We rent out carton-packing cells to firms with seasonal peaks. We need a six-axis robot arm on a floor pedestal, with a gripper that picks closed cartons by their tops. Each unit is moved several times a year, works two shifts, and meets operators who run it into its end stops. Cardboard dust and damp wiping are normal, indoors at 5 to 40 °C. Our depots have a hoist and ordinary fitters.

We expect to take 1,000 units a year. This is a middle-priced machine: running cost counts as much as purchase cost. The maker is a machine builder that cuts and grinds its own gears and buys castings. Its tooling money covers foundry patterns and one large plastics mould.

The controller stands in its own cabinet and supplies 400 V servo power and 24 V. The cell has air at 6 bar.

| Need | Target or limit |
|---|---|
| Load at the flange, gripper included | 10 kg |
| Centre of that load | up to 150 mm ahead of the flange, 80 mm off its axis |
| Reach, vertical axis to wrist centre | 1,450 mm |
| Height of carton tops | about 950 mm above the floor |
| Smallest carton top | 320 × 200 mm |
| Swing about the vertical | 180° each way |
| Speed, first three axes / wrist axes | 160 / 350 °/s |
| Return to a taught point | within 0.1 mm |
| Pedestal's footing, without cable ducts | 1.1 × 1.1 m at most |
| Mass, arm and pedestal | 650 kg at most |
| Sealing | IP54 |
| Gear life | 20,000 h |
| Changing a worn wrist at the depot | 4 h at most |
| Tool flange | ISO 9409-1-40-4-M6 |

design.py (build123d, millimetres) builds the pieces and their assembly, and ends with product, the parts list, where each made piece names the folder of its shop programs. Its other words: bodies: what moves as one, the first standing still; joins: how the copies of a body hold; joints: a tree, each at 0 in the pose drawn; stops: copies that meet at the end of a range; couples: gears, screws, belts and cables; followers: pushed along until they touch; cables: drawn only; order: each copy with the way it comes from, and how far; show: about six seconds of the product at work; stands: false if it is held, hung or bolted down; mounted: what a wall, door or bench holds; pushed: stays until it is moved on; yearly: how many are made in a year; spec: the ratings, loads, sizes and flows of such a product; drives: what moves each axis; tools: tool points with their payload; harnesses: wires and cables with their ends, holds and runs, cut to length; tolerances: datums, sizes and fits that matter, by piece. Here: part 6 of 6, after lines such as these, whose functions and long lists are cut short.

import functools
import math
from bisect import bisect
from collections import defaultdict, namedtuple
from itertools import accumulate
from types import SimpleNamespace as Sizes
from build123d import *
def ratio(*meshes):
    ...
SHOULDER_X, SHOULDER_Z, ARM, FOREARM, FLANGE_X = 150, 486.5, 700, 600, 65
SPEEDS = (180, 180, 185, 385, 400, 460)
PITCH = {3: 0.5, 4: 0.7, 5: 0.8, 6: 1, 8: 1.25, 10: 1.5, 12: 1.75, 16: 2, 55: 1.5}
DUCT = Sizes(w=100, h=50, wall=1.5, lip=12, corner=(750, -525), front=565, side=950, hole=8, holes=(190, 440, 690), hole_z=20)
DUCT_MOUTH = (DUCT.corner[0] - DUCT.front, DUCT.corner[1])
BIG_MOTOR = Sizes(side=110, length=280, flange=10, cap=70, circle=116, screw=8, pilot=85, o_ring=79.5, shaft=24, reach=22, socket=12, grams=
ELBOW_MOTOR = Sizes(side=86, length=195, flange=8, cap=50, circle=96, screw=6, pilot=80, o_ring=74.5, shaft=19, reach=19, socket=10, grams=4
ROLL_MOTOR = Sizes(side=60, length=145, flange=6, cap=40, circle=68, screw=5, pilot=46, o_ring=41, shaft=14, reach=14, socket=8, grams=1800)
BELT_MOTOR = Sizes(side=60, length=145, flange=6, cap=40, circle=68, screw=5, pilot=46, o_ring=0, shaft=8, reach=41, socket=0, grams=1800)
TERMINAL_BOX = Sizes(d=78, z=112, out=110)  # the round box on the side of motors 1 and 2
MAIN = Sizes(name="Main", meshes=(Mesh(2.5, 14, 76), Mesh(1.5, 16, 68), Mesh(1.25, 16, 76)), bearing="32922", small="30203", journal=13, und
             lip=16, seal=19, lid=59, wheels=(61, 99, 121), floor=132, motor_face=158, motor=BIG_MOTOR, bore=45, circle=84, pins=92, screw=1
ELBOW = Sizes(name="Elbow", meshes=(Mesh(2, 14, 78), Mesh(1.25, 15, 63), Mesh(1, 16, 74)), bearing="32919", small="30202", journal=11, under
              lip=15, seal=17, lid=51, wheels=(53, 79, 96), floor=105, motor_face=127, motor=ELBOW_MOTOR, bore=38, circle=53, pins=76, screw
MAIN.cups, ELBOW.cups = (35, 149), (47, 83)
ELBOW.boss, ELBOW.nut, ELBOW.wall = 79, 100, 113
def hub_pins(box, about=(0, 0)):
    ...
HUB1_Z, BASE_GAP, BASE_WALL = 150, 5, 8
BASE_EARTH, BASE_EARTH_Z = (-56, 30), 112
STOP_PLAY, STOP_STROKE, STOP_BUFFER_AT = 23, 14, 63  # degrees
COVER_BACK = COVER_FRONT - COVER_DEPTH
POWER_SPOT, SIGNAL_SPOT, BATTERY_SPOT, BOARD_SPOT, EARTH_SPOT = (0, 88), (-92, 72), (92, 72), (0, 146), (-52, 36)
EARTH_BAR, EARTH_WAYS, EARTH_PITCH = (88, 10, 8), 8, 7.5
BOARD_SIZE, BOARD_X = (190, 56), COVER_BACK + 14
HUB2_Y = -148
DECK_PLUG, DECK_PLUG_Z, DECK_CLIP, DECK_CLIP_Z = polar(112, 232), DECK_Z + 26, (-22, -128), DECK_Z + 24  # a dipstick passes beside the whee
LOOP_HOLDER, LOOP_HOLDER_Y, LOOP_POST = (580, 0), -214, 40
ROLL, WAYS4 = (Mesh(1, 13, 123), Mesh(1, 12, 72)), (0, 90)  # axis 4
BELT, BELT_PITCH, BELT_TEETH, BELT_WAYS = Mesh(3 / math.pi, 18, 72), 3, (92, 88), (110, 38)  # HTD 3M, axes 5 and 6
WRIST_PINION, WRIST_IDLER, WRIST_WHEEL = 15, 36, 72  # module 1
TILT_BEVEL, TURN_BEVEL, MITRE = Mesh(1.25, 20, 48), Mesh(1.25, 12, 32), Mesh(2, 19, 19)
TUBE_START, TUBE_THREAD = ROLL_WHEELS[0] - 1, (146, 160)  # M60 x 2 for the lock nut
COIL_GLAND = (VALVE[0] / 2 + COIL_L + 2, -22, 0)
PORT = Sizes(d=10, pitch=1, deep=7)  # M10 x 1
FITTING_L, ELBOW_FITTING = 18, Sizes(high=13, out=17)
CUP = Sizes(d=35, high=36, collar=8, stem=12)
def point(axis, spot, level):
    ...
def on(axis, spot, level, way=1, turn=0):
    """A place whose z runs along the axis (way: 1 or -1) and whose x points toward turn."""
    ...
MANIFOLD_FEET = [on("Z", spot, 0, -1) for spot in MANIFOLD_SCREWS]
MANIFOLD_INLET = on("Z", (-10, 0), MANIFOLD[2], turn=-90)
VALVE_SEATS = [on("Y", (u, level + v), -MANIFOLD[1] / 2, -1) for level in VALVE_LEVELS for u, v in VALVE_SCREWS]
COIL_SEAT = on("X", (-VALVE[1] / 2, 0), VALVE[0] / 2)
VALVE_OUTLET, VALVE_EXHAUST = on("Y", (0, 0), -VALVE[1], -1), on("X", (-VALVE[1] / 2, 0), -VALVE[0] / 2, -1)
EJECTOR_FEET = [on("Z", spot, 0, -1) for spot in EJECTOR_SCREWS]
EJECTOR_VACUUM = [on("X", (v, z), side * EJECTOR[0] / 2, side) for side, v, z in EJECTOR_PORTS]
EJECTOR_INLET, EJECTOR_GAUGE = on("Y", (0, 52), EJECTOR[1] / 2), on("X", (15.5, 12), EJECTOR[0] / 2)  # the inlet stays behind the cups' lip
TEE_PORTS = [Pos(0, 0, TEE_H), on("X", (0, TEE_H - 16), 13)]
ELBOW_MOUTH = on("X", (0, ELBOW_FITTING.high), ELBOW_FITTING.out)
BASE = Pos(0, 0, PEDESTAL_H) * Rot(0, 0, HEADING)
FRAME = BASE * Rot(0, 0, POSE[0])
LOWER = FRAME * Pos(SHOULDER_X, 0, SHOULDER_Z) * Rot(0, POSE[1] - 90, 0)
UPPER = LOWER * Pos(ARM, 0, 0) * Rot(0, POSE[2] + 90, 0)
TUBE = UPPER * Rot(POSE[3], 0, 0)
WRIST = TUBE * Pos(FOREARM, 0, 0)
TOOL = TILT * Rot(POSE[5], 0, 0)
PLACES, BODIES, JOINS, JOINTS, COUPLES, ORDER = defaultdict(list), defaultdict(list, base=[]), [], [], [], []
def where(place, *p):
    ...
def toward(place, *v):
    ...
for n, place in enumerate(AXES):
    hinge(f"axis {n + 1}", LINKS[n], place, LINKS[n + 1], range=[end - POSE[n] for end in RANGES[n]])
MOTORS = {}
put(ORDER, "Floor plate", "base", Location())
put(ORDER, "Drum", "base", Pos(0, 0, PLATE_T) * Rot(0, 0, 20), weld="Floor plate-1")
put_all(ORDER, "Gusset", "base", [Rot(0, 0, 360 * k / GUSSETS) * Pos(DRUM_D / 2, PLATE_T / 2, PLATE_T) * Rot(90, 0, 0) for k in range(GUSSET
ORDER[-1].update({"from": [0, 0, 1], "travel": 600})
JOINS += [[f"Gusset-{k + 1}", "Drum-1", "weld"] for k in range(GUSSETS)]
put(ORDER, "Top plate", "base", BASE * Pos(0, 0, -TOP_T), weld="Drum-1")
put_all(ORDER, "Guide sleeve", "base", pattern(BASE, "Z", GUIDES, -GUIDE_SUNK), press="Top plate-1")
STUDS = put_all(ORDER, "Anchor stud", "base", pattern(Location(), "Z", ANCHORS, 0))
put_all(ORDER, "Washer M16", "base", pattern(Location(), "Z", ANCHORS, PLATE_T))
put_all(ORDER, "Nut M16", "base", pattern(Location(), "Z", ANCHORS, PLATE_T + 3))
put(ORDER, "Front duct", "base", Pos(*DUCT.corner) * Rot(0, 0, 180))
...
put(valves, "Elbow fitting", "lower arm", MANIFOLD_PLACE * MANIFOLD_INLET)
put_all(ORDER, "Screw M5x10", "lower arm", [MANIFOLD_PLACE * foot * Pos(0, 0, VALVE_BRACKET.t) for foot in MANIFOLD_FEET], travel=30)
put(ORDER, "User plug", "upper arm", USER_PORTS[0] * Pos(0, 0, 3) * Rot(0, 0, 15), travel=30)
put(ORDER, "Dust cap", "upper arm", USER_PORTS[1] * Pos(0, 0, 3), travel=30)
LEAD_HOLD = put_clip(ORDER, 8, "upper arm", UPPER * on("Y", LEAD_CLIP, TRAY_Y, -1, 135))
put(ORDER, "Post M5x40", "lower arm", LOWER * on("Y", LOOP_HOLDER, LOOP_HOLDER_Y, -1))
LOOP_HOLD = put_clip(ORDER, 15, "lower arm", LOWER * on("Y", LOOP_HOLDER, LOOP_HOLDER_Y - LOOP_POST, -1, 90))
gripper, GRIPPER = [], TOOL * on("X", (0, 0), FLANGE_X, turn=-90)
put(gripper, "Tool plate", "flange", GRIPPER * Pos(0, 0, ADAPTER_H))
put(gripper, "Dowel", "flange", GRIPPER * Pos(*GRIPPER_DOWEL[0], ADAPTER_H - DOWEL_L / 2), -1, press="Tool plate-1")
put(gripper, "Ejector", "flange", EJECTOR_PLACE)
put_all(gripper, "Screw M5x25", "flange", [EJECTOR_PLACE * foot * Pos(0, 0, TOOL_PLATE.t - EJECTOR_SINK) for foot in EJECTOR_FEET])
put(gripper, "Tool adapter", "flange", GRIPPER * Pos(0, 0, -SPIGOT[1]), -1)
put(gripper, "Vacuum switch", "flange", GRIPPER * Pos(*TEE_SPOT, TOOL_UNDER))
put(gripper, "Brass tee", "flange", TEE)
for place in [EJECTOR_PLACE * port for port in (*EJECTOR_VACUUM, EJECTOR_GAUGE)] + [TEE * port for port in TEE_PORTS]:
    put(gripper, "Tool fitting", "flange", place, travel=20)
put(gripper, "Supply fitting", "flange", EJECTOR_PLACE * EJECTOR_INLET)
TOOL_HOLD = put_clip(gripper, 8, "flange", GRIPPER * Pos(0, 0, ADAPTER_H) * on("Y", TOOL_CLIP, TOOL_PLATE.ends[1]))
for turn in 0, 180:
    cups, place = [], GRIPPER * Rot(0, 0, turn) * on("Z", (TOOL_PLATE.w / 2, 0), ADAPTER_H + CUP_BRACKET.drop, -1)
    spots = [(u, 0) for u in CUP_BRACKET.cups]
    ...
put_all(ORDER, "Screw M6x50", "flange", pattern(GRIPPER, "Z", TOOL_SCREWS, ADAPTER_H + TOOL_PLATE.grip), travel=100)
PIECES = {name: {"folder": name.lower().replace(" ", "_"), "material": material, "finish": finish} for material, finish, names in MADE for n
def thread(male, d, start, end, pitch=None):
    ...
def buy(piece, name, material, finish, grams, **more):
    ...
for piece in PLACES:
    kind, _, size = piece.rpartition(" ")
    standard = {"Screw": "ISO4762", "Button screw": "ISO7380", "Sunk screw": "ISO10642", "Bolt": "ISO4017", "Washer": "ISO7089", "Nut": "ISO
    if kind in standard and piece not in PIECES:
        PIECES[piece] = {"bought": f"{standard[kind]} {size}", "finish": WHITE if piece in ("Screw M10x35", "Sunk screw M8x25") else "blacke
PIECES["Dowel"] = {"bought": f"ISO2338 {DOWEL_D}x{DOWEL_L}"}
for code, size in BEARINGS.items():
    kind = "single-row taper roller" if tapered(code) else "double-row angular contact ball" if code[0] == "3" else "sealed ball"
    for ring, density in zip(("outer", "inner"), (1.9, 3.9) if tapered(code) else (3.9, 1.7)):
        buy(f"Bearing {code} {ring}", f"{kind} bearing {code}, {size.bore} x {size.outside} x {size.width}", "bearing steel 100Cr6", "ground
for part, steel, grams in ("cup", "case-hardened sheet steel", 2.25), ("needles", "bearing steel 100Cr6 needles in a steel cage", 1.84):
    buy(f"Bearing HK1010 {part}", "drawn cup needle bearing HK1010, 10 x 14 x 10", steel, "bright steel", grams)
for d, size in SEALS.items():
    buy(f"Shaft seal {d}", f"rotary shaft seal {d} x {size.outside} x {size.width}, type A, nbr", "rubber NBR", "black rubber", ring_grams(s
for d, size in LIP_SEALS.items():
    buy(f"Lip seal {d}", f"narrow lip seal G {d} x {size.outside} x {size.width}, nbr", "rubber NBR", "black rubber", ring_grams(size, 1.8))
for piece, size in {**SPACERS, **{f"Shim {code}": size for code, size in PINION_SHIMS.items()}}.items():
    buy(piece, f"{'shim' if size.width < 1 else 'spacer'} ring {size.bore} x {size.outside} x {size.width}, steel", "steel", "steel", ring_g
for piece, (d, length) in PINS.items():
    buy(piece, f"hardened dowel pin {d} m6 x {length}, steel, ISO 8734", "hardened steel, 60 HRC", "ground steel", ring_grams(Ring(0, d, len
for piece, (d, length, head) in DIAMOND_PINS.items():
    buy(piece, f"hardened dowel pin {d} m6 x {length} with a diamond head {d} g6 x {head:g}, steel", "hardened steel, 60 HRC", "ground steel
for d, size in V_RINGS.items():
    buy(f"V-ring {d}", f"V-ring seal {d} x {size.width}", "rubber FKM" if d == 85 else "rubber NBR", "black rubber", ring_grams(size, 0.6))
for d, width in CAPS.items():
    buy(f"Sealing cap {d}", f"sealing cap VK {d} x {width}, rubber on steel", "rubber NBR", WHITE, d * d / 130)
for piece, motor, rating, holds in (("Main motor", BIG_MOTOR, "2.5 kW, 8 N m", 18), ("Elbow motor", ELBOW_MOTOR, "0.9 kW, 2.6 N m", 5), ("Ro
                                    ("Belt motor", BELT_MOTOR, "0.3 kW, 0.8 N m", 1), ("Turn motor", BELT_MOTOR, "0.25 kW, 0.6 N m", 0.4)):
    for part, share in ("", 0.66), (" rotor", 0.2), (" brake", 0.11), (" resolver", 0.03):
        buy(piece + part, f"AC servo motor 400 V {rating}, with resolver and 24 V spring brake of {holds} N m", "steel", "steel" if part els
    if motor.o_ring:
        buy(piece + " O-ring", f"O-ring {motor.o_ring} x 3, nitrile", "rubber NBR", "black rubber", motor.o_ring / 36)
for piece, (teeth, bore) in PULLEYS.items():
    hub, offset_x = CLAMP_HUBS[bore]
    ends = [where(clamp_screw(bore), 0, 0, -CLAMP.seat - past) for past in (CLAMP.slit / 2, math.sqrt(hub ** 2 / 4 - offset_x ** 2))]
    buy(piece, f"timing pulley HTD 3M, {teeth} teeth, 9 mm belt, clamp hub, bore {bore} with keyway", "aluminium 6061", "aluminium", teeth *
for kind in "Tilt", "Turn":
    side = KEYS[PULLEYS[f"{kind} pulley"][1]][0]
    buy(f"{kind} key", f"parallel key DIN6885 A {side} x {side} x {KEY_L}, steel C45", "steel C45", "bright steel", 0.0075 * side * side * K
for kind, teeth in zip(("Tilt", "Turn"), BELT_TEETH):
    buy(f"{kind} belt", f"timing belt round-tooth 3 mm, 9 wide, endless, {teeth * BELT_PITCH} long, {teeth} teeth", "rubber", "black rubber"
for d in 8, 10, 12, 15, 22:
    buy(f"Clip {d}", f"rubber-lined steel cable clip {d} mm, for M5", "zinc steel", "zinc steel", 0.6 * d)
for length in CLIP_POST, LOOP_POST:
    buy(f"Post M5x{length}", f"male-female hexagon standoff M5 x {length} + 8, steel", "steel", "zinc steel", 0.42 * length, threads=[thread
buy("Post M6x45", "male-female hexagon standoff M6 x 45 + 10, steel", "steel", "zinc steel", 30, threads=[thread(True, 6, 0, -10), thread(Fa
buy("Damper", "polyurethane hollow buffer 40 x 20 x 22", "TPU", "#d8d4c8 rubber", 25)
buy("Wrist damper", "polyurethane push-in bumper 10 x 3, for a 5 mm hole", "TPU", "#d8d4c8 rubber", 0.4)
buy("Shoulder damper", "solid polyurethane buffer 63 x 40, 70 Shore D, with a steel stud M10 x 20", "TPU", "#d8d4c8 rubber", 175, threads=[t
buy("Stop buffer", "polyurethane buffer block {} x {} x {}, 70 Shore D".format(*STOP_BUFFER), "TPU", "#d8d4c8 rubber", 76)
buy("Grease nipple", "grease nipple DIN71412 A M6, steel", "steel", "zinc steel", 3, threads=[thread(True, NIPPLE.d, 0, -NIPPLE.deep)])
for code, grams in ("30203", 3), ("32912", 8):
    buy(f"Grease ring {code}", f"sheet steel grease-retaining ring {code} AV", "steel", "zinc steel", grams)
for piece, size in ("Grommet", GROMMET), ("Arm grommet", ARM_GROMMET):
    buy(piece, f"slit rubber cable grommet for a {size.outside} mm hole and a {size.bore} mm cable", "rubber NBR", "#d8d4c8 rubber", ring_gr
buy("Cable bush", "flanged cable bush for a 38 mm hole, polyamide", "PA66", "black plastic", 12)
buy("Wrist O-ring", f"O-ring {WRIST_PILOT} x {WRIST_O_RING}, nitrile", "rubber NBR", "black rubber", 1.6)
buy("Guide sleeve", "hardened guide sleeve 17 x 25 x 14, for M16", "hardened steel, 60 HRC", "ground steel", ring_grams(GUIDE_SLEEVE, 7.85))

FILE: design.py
buy("Earth bar", f"brass earth bar with {EARTH_WAYS} screw terminals", "brass", "brass", 50)
buy("Foam tape", "self-adhesive closed-cell EPDM foam tape 15 x 3, 470 long", "foam", "#b8b6b0 rubber", 2)
buy("Oil plug", "hexagon socket screw plug M10 with sealing ring", "steel", "zinc steel", 8, threads=[thread(True, 10, 0, -9)])
buy("Lock nut", "bearing lock nut KM12, M60 x 2, self-locking", "steel", "steel", 170, threads=[thread(False, 60, 0, 11, 2)])
buy("Spring washer", "spring lock washer M5, DIN 127 B, 5.1 x 9.2 x 1.2", "spring steel", "zinc steel", 0.4)
buy("Spacer", "spacer sleeve 3.2 x 6 x 12", "aluminium 6061", "aluminium", 0.7)
buy("Anchor stud", "resin anchor stud M16, the part above the floor", "steel", "zinc steel", 90, hosted=True, threads=[thread(True, 16, 58, 0)])
buy("Power socket", "heavy-duty connector size 10 B, 42 poles and earth, 230/400 V 10 A", "aluminium A380", "grey paint", 160)
buy("Power plug", PIECES["Power socket"]["bought"], "aluminium A380", "grey paint", 240)
buy("Signal socket", "M23 signal connector, 12 poles", "brass", "nickel", 45, threads=[thread(True, 20, 0, -12, 1.5)])
buy("Signal plug", PIECES["Signal socket"]["bought"], "brass", "nickel", 90)
buy("Socket nut", "lock nut M20 x 1.5", "brass", "nickel", 6, threads=[thread(False, 20, 0, 4, 1.5)])
buy("Battery", "lithium battery pack 7.2 V with fuse and three-pole socket", "ABS", "blue plastic", 70)
buy("User socket", "M12 panel connector, 4 poles, with angled plug or dust cap", "brass", "nickel", 14, threads=[thread(True, 16, 0, -9, 1.5), thread(True, 12, 3, 10, 1)])
buy("User plug", PIECES["User socket"]["bought"], "TPU", "black plastic", 16, threads=[thread(False, 12, 0, 8, 1)])
buy("Dust cap", PIECES["User socket"]["bought"], "PA66", "black plastic", 2, threads=[thread(False, 12, 0, 8, 1)])
buy("User socket nut", "lock nut M16 x 1.5", "brass", "nickel", 3, threads=[thread(False, 16, 0, 3, 1.5)])


def ports(places, d=PORT.d, pitch=PORT.pitch):
    return [thread(False, d, where(place), where(place, 0, 0, -PORT.deep - 1), pitch) for place in places]


STUD = [thread(True, PORT.d, 0, -PORT.deep, PORT.pitch)]
buy("Valve manifold", "manifold with two 3/2 solenoid valves 24 V 2 W, 8 bar", "aluminium 6061", "aluminium", 150,
    threads=ports([MANIFOLD_INLET]) + ports(MANIFOLD_FEET, 5, PITCH[5]) + ports(VALVE_SEATS, 3, PITCH[3]))
buy("Solenoid valve", PIECES["Valve manifold"]["bought"], "aluminium A380", "#d9cdb4 paint", 85, threads=ports([VALVE_OUTLET, VALVE_EXHAUST, COIL_SEAT]))
buy("Valve coil", PIECES["Valve manifold"]["bought"], "PA66", "#d2d2cc plastic", 70, threads=[thread(True, PORT.d, where(COIL_SEAT), where(COIL_SEAT, 0, 0, -PORT.deep), PORT.pitch)])
for piece, finish in ("Straight fitting", "#2f66b8 plastic"), ("Tool fitting", "black plastic"):
    buy(piece, "straight push-in fitting M10 x 1 for 6 mm hose", "brass", finish, 11, threads=STUD)
buy("Supply fitting", "straight push-in fitting M10 x 1 for 8 mm hose", "brass", "#2f66b8 plastic", 11, threads=STUD)
buy("Elbow fitting", "swivel elbow push-in fitting M10 x 1 for 8 mm hose", "brass", "#2f66b8 plastic", 15, threads=STUD)
buy("Cup fitting", "swivel elbow push-in fitting M5 for 6 mm hose", "brass", "black plastic", 10, threads=[thread(True, 5, 0, -PORT.deep)])
buy("Silencer", "pneumatic silencer M10 x 1", "PA66", "black plastic", 5, threads=STUD)
buy("Blanking plug", "hexagon socket blanking plug M10 x 1 with sealing ring", "brass", "nickel", 7, threads=STUD)
buy("Ejector", "multi-stage vacuum ejector, 6 bar, 80 kPa, five vacuum ports M10 x 1", "aluminium 6061", "aluminium", 210,
    threads=ports([*EJECTOR_VACUUM, EJECTOR_INLET, EJECTOR_GAUGE]) + ports(EJECTOR_FEET, 5, PITCH[5]))
buy("Vacuum switch", "vacuum switch 24 V, M10 x 1, with its lead", "PA66", "black plastic", 30, threads=STUD)
buy("Brass tee", "brass street tee M10 x 1", "brass", "brass", 60, threads=STUD + ports(TEE_PORTS))
buy("Suction cup", f"bellows suction cup {CUP.d} mm with bulkhead holder M10 x 1", "rubber NBR", "#6e5c48 rubber", 8)  # four hold 270 N at 70 kPa
buy("Cup holder", PIECES["Suction cup"]["bought"], "aluminium 6061", "aluminium", 7, threads=[thread(True, PORT.d, 0, -CUP.stem, PORT.pitch), thread(False, 5, -CUP.stem, PORT.deep + 1 - CUP.stem)])
buy("Cup nut", "thin lock nut M10 x 1", "brass", "nickel", 3, threads=[thread(False, PORT.d, 0, 4, PORT.pitch)])
PIECES["Forearm tube"]["threads"] = [thread(True, 60, [TUBE_THREAD[0], 0, 0], [TUBE_THREAD[1], 0, 0], 2)]

# ================================================================ wiring
LINK_NETS, BRAKE_NETS = ["+24V", "GND", "TX+", "TX-", "RX+", "RX-"], ["+24VB", "RELEASE", "0VB"]
BRAKE_AMPS = (0.5, 0.5, 0.4, 0.25, 0.25, 0.25)


def resolver_nets(n):
    """Two resolvers share an exciter. The screen is earthed at the board."""
    return [pair + side for pair in (f"EXC{(n + 1) // 2}", f"SIN{n}", f"COS{n}") for side in "+-"] + ["SCREEN"]


def led(link, *points):
    return [where(link, *p) for p in points]


def socket(on_copy, by, place, **more):
    return {"on": on_copy, "by": by, "at": where(place), "out": toward(place), "row": toward(place, 1, 0, 0), **more}


def run(cover, start, length, points, end, **more):
    return {"via": [start, length, *points, end], **({"cover": cover} if cover else {}), **more}


ENDS = {"power": socket("Base cover-1", "heavy-duty", rear(POWER_SPOT, COVER_BACK + 10, 1), drawn="Power socket-1", amps=10),
        "bar": socket("Earth bar-1", "ferrule", rear(EARTH_SPOT, BOARD_X + EARTH_BAR[2], 1), pitch=EARTH_PITCH),
        "earth": socket(EARTH, "ring M5", BASE * on("X", (BASE_EARTH[1], BASE_EARTH_Z), BASE_EARTH[0], -1, -90)),
        "brakes in": {"board": "Brake board-1", "ref": "J1"}, "brakes out": {"board": "Brake board-1", "ref": "J2"},
        "axes 1-2": {"board": "Measurement board-1", "ref": "J1"}, "axes 3-6": {"board": "Measurement board-1", "ref": "J2"}}
# The socket's leading earth contact, the base and each motor have a terminal of their own on the earth bar.
WIRES = [["PE", "power.PE", "bar.7", "AWG16 PTFE green-yellow"], ["PE", "bar.8", "earth.1", "AWG16 PTFE green-yellow"],
         *([net, f"power.{19 + k}", f"brakes in.{k + 1}", f"AWG22 PTFE {colour}", sum(BRAKE_AMPS)] for k, (net, colour) in enumerate(zip(BRAKE_NETS, ("red", "orange", "blue"))))]
# Through axes 1 and 3 all wires and pairs lie loose and greased, and none is over 2 mm thick, so each bears 900 degrees a metre. The clips there are closed
# with the axis at the middle of its range: axis 1 then winds them 180 degrees each way over 0.27 m along it, and axis 3 winds them 155 over 0.23 m.
RESOLVER_CABLES = []
for n, motor, gauge, amps in zip(range(1, 7), (BIG_MOTOR, BIG_MOTOR, ELBOW_MOTOR, ROLL_MOTOR, BELT_MOTOR, BELT_MOTOR), (18, 18, 20, 22, 22, 22), (5, 5, 2.2, 0.8, 0.8, 0.7)):
    case = MOTORS[n][0]
    piece, _, count = case.rpartition("-")
    place = PLACES[piece][int(count) - 1]
    if motor is BIG_MOTOR:
        sockets = [("M12 power 6", on("X", (0, TERMINAL_BOX.z + 28), TERMINAL_BOX.out)), ("M12 8", on("X", (0, motor.length - 25), motor.side / 2))]
    else:
        sockets = [(by, on("Z", (motor.side / 2 + 7, v), motor.length - motor.cap + 4, -1, 90)) for by, v in (("Mini-Fit 2x3", 8), ("Micro-Fit 2x4", -9))]
    for name, (by, mouth) in zip((f"motor {n}", f"resolver {n}"), sockets):
        ENDS[name] = socket(case, by, place * mouth, keyed="numbered sleeve, and the length of its branch", **({"exit": toward(place)} if name == "motor 2" else {}))
    WIRES += [[f"{net}{n}", f"power.{3 * n - 2 + k}", f"motor {n}.{k + 1}", f"AWG{gauge} PTFE 600 V {colour}", amps] for k, (net, colour) in enumerate(zip("UVW", ("brown", "black", "grey")))]
    WIRES.append(["PE", f"bar.{n}", f"motor {n}.4", f"AWG{gauge} PTFE 600 V green-yellow"])
    WIRES += [[net, f"brakes out.{2 * n - 1 + k}", f"motor {n}.{5 + k}", f"AWG{min(gauge + 4, 24)} PTFE {colour}", BRAKE_AMPS[n - 1]] for k, (net, colour) in enumerate(((f"BRAKE{n}", "red"), ("0VB", "blue")))]
    first, colours = 7 * (n - (1 if n < 3 else 3)), ("white", "brown", "green", "yellow", "grey", "pink", "screen")
    cores = [[net, str(first + k), str(k), colour, 0.05 if net.startswith("EXC") else 0.001] for k, (net, colour) in enumerate(zip(resolver_nets(n), colours), 1)]
    RESOLVER_CABLES += [{"kind": "2x0.08 screened robot cable, one twisted pair, PTFE", "d": 1.8, "from": "axes 1-2" if n < 3 else "axes 3-6", "to": f"resolver {n}",
                         "cores": pair} for pair in (cores[:2], cores[2:4], cores[4:])]  # a solder sleeve joins the three screens to one pin
for n, place in enumerate(USER_PORTS, 1):
    ENDS[f"user {n}"] = socket("User panel-1", "M12 4", place * on("Z", (0, 0), -9, -1), drawn=f"User socket-{n}", keyed="numbered sleeve")
    WIRES += [[f"USER{n}{net}", f"power.{17 + 4 * n + k}", f"user {n}.{k}", f"AWG26 PTFE {colour}", 0.25] for k, (net, colour) in enumerate(zip("ABCD", ("brown", "white", "blue", "black")), 1)]

BREAKOUTS = {"split": (BASE, (-125, 0, 60), (1, 0, 0)), "boards": (BASE, (-300, -10, 130), (1, 0, 0)), "supply": (BASE, (-235, 35, 80), (1, 0, 0)),
             "shoulder": (FRAME, (-7, -160, DECK_CLIP_Z + 10), (0, 1, 0)), "left": (FRAME, (-165, 125, 266), (0.5, 1, 0)), "between": (FRAME, (-50, 215, 350), (1, 0, 0.5)),
             "hood": (UPPER, (-9.7, 80, -24.5), (0, 1, 0)), "belts": (UPPER, (-150, 80, 85), (1, 0, 0))}
HOLDS.update({name: {"at": where(link, *at), "along": toward(link, *way)} for name, (link, at, way) in BREAKOUTS.items()})
RUNS = [
    run("sleeve", "power", 160, led(BASE, (-310, 30, 65)), "supply"),
    run("", "bar", 190, led(BASE, (-300, -30, 50)), "supply"),
    run("", "earth", 115, led(BASE, (-115, 30, 95)), "split"),
    run("", "brakes in", 125, led(BASE, (-240, 85, 130)), "supply"),
    run("", "brakes out", 175, led(BASE, (-215, 20, 125)), "split"),
    run("sleeve", "supply", 125, [], "split"),
    run("", "axes 1-2", 65, [], "boards"),
    run("", "axes 3-6", 75, [], "boards"),
    run("sleeve", "boards", 235, led(BASE, (-215, -60, 100)), "split"),
    run("sleeve", "split", 62, [], "base"),
    run("", "base", 385, led(BASE, (-15, 0, 32), (18, 0, 48), (6, 0, 140)), "grommet"),
    run("sleeve", "grommet", 170, led(FRAME, (-3, -42, 364)), "deck"),
    run("sleeve", "deck", 32, [], "shoulder"),
    run("white sleeve", "shoulder", 145, led(FRAME, (-5, -195, 285), (-30, -175, 255)), "rim1"),
    run("white sleeve", "rim1", 90, [], "rim2"),
    run("white sleeve", "rim2", 255, led(FRAME, (-194, -15, 258), (-188, 60, 260)), "left"),
    run("white sleeve", "left", 270, led(FRAME, (-120, 205, 320), (-85, 225, 400)), "motor 1"),
    run("white sleeve", "left", 190, led(FRAME, (-110, 195, 295)), "between"),
    run("white sleeve", "between", 175, led(FRAME, (30, 210, 335)), "motor 2"),
    run("white sleeve", "between", 145, led(FRAME, (30, 262, 340)), "resolver 2"),
    run("white sleeve", "between", 310, led(FRAME, (-25, 215, 430), (-70, 190, 535)), "resolver 1"),
    run("sleeve", "shoulder", 450, led(FRAME, (60, -240, 335), (135, -305, 450)), "arm"),
    run("sleeve", "arm", 105, [], "entry"),
    run("", "entry", 790, led(LOWER, (250, -160, 0), (560, -178, 0), (665, -188, 0), (ARM, -140, 0)) + led(UPPER, (-2, -40, -8), (-6, 0, -19)), "elbow"),
    run("sleeve", "elbow", 34, [], "hood"),
    run("sleeve", "hood", 215, led(UPPER, (-40, 108, -28), (-110, 80, -38)), "motor 3"),
    run("", "hood", 205, led(UPPER, (-38, 106, -32), (-100, 84, -40)), "resolver 3"),
    run("", "hood", 145, led(UPPER, (20, 108, -24), (42, 88, -5)), "motor 4"),
    run("", "hood", 170, led(UPPER, (25, 108, -30), (52, 78, -8)), "resolver 4"),
    run("sleeve", "hood", 220, led(UPPER, (-35, 108, 5), (-85, 92, 68)), "belts"),
    *(run("", "belts", length, [], end) for end, length in (("motor 5", 150), ("resolver 5", 150), ("motor 6", 115), ("resolver 6", 105))),
    *(run("", "belts", length, led(UPPER, (-200, 30, 116), (-222, -30, 118)), end) for end, length in (("user 1", 228), ("user 2", 200))),
]
# Rails, all from the controller's cabinet, whose two-channel stop circuit cuts the drives and the release line:
#   400 V from six servo drives, 10 A peak at most: power socket, pins 1 to 18, to the plugs of motors 1 to 6.
#   24 V 2.2 A for the brakes: power socket, pins 19 to 21, over the brake board and its two fuses to pins 5 and 6 of each motor's plug.
#   24 V 0.2 A for measuring: signal socket to the measurement board, which feeds and reads the six resolvers from 3.3 V; 7.2 V from the battery.
#   24 V 0.25 A and inputs for the user: power socket, pins 22 to 29, to the two sockets of the user panel; the first takes the tool's vacuum switch.
HARNESSES = [
    {"name": "Arm", "after": "@brake release unit", "ends": ENDS, "holds": HOLDS, "runs": RUNS, "wires": WIRES, "cables": RESOLVER_CABLES},
    {"name": "Link", "after": "Socket nut-1", "runs": [run("twisted", "socket", 105, led(BASE, (-335, -82, 100)), "board")],
     "ends": {"socket": socket("Base cover-1", "M23 12", rear(SIGNAL_SPOT, COVER_BACK + 12, 1), drawn="Signal socket-1"), "board": {"board": "Measurement board-1", "ref": "J3"}},
     "wires": [[net, f"socket.{k}", f"board.{k}", f"AWG24 {colour}", 0.2] for k, (net, colour) in enumerate(zip(LINK_NETS, ("red", "black", "green", "yellow", "grey", "pink")), 1)]},
    {"name": "Battery lead", "after": "Socket nut-1", "runs": [run("twisted", "battery", 105, led(BASE, (-325, 84, 108)), "board")],
     "ends": {"battery": socket("Battery-1", "lead", rear(BATTERY_SPOT, BOARD_X + 20, 1)), "board": {"board": "Measurement board-1", "ref": "J4"}},
     "wires": [["BAT", "battery.1", "board.1", "AWG24 red", 0.05], ["GND", "battery.2", "board.3", "AWG24 black", 0.05]]},
    {"name": "Floor cables", "after": "Signal plug-1",
     "ends": {"power": socket("Power socket-1", "heavy-duty", rear(POWER_SPOT, COVER_BACK - 116), drawn="Power plug-1", amps=10),
              "signal": socket("Signal socket-1", "M23 12", rear(SIGNAL_SPOT, COVER_BACK - 76), drawn="Signal plug-1"),
              "cabinet": {"by": "open", "at": [DUCT.corner[0], DUCT.corner[1] + DUCT.side + 60, 22], "out": [0, -1, 0]}},
     "holds": {"cuff": {"at": where(BASE, -590, 0, -25), "along": [0, 0, 1]}, "duct": {"at": [DUCT_MOUTH[0] + 40, DUCT_MOUTH[1] + 22, 22], "along": [1, 0, 0]}},
     "runs": [run("grey sleeve", "power", 165, [], "cuff"), run("", "signal", 225, led(BASE, (-560, -50, 55)), "cuff"),
              run("conduit 29", "cuff", 705, [[235, -510, 450], [165, -490, 300], [100, -490, 120]], "duct"),
              run("", "duct", 1490, led(Pos(*DUCT.corner, 22), (-300, -8, 0), (-140, -12, 0), (-33, 33, 0), (12, 140, 0), (4, 320, 0), (0, 650, 0)), "cabinet", **{"dressed": True, "in": "Side duct-1"})],
     "cables": [{"kind": "ready-made screened motor cable, 29 cores and earth", "d": 15, "from": "power", "to": "cabinet", "amps": 5},
                {"kind": "ready-made screened signal cable", "d": 7, "from": "signal", "to": "cabinet", "amps": 0.2}]},
]


def hose(d, finish, *stations):
    return {"d": d, "finish": finish, "through": [[body, where(link, *at), toward(link, *way)] for body, link, at, way in stations]}


def clipped(body, hold, way=1):
    return body, FLOOR, hold["at"], [way * c for c in hold["along"]]


def mouth(piece, n):
    """Where the hose leaves that copy of a fitting."""
    return PLACES[piece][n - 1] * (ELBOW_MOUTH if piece in ("Elbow fitting", "Cup fitting") else Pos(0, 0, FITTING_L))


def pushed_in(body, piece, n):
    return body, mouth(piece, n), (0, 0, 0), (0, 0, -1)


def vacuum_hose(name, length, start, end, points=()):
    ends = {key: socket(f"{piece}-{n}", "fitting", mouth(piece, n)) for key, (piece, n) in (("ejector", start), ("far", end))}
    return {"name": name, "ends": ends, "runs": [run("", "ejector", length, points, "far")], "cables": [{"kind": "PU hose 6x4, black", "d": 6, "from": "ejector", "to": "far"}]}


HARNESSES += [vacuum_hose(f"Hose of cup {n}", length, ("Tool fitting", n), ("Cup fitting", n)) for n, length in enumerate((68, 120) * 2, 1)]
HARNESSES.append(vacuum_hose("Hose of the vacuum switch", 150, ("Tool fitting", 5), ("Tool fitting", 7), led(GRIPPER, (85, 85, 38))))

# The cell's own dressing. A conduit brings air and the valves' lead from the duct, and forks at the elbow. The valves' two hoses and the lead
# of the vacuum switch go back down its upper branch, and then in a sleeve through the holder of the side loop and along the forearm to the gripper.
# These free loops follow axis 3 over the packing cell's moves, from -60 to 65 degrees; for the rest of its range they are unplugged.
FLOOR, BLACK_HOSE, BLUE_HOSE = Location(), "black plastic", "#2a7fd4 plastic"
FORK_OF_CONDUIT = ("lower arm", LOWER, (735, -222, -8), (1, 0, 0))
CONDUIT_END = ("lower arm", LOWER, (850, -243, 0), (1, 0, 0))
SLEEVE_END = ("forearm", WRIST, (-45, 122, -5), (0.7, 0, -1))
DRESSING = [
    hose(30, BLACK_HOSE, ("base", FLOOR, (DUCT_MOUTH[0] + 30, DUCT_MOUTH[1] - 24, 18), (-1, 0, 0)), ("base", FLOOR, (10, -500, 45), (-1, 0.6, 0.4)),
         ("base", FLOOR, (-130, -425, 262), (0, 0.1, 1)), ("base", FLOOR, (60, -415, 550), (0.7, -0.1, 1)), ("base", FLOOR, (95, -455, 730), (0.1, 0, 1)),
         ("base", FLOOR, (200, -350, 870), (0.6, 0.7, 1))),
    hose(22, BLACK_HOSE, ("base", FLOOR, (200, -350, 870), (0.6, 0.7, 1)), ("lower arm", LOWER, (130, -250, -130), (1, 0.1, 0.8)),
         ("lower arm", FLOOR, TIE["at"], (0, 0, 1)), ("lower arm", LOWER, (LOOP_HOLDER[0], -238, -20), (1, 0, 0)), FORK_OF_CONDUIT, CONDUIT_END),
    hose(10, BLACK_HOSE, FORK_OF_CONDUIT, ("lower arm", LOWER, (830, -194, 48), (1, 0.25, 0.1)), ("lower arm", LOWER, (905, -176, 36), (1, 0.3, -0.4)),
         ("lower arm", VALVE_PLACES[1], COIL_GLAND, (0, 1, 0))),
    hose(5, BLACK_HOSE, ("lower arm", LOWER, (905, -176, 36), (1, 0, -1)), ("lower arm", VALVE_PLACES[0], COIL_GLAND, (0, 1, 0))),
    hose(8, BLUE_HOSE, CONDUIT_END, ("lower arm", LOWER, (868, -205, 28), (-0.2, 1, 0.5)), pushed_in("lower arm", "Elbow fitting", 1)),
    *(hose(d, BLUE_HOSE, CONDUIT_END, ("lower arm", LOWER, (top, -214, z), (0, 1, 0)), pushed_in("lower arm", piece, 1))
      for d, piece, top, z in ((6, "Straight fitting", 891, -8), (8, "Supply fitting", 880, 12))),
    hose(8, BLACK_HOSE, ("upper arm", PLACES["User plug"][0], (30, 0, 8), (1, 0, 0)), clipped("upper arm", LEAD_HOLD, -1),
         ("upper arm", UPPER, (-112, -104, 178), (0.5, -0.7, 1)), ("lower arm", LOWER, (936, -188, 50), (0, -1, 0)), (*CONDUIT_END[:3], (-1, 0, 0))),
    hose(15, BLACK_HOSE, ("lower arm", LOWER, (420, -238, -14), (1, -0.15, 0.3)), ("lower arm", FLOOR, LOOP_HOLD["at"], (0, 0, 1)),
         ("lower arm", LOWER, (668, -314, -10), (1, -0.4, -1)), ("upper arm", UPPER, (95, -280, 20), (1, 0.9, 0.3)), ("upper arm", UPPER, (200, -150, 40), (0.7, 1, 0.3)),
         ("upper arm", UPPER, (290, 10, 78), (0.6, 1, 0)), ("forearm", TUBE, (440, 104, 40), (1, 0.15, -0.2)), SLEEVE_END),
    hose(8, BLACK_HOSE, SLEEVE_END, clipped("flange", TOOL_HOLD, -1), ("flange", GRIPPER, (7, 122, 88), (-0.3, -1, 1)), pushed_in("flange", "Supply fitting", 2)),
    hose(6, BLACK_HOSE, SLEEVE_END, ("flange", GRIPPER, (10, 108, -78), (-0.5, -1, 0)), pushed_in("flange", "Tool fitting", 6)),
    hose(6, BLACK_HOSE, SLEEVE_END, ("flange", GRIPPER, (10, 160, 0), (0, 0, 1)), ("flange", PLACES["Vacuum switch"][0], (0, 19, 18), (0, -1, 0))),
]

# Rated and peak torque of each motor in N m, and the ratio behind it; a train passes on 90%.
# The drives of axes 5 and 6 limit their current to what the belts and the mitre gears bear, and their brakes slip at no more than that.
WRIST_SPURS = WRIST_WHEEL / WRIST_PINION
DRIVES = [(8, 16, ratio(*MAIN.meshes)), (8, 16, ratio(*MAIN.meshes)), (2.6, 7, ratio(*ELBOW.meshes)),
          (0.8, 2, ratio(*ROLL)), (0.8, 1, ratio(BELT, TILT_BEVEL) * WRIST_SPURS), (0.26, 0.43, ratio(BELT, TURN_BEVEL) * WRIST_SPURS)]


def pin_places(axis, level, spots):
    return {"features": [{"at": [round(c, 3) for c in point(axis, spot, level)], "position": PIN_POSITION} for spot in spots]}


# The pin holes of the two main hubs and their links are jig bored to their places.
PIN_POSITION = 0.02
TOLERANCES = {"Main hub": pin_places("Z", 5, hub_pins(MAIN)), "Base": pin_places("Z", HUB1_Z - 4, hub_pins(MAIN)), "Lower arm": pin_places("Y", HUB2_Y - 4, hub_pins(MAIN))}

product = {
    "name": "Six-axis industrial robot, 10 kg at 1.45 m, on its pedestal",
    "yearly": 1000,
    "pieces": PIECES,
    "bodies": dict(BODIES),
    "joins": JOINS,
    "joints": JOINTS,
    "tolerances": TOLERANCES,
    "couples": COUPLES,
    "stops": [{"joint": "stop pin", "at": way * STOP_PLAY, "between": ["Stop pin-1", f"Stop buffer-{k}"]} for k, way in enumerate((-1, 1), 1)],
    "followers": [{"joint": "stop pin", "between": ["Stop pin-1", "Stop arm-1"], "pushed": True}],
    # Motor 5 also turns with axis 4, and motor 6 with both axes 4 and 5
    "drives": [{"joint": f"axis {n}", "by": MOTORS[n], "rated": round(0.9 * rated * turns), "peak": round(0.9 * peak * turns), "speed": SPEEDS[n - 1], "brake": True,
                **({"with": f"axis {n - 1}"} if n > 4 else {})} for n, (rated, peak, turns) in enumerate(DRIVES, 1)],
    "tools": [{"on": "Tool flange-1", "at": where(TOOL, FLANGE_X, 0, 0), "payload_kg": 10}],
    "harnesses": HARNESSES,
    "cables": DRESSING,  # they carry the air and the valves' lead, and are drawn without cores and ties
    "order": ORDER,  # sealant on the gear cases' joint faces, locking compound on the screws, oil, and grease for the upper bearings of axis 1, for axis 4 and for the mitres aren't drawn
    "show": [{"move": {"axis 1": 95, "axis 2": 20, "axis 3": -10, "axis 5": -10}, "seconds": 1.4},
             {"move": {"axis 2": 55, "axis 3": -5, "axis 5": -50, "axis 6": 90}, "seconds": 1},
             {"move": {"axis 2": 5, "axis 3": -40, "axis 4": 90, "axis 5": -15}, "seconds": 1},
             {"move": {"axis 1": -90, "axis 4": 0, "axis 6": -90}, "seconds": 1.6},
             {"move": {"axis 2": 50, "axis 3": -5, "axis 5": -45}, "seconds": 1},
             {"move": {f"axis {n}": 0 for n in range(1, 7)}, "seconds": 1.4}],
    "stands": False,
    "mounted": ["Floor plate-1", "Front duct-1", "Side duct-1", *STUDS],
    "spec": {"grams": 520000, "volts": 400, "ip": 54, "mates": [["Tool flange-1", "PCD 40"]]},
}
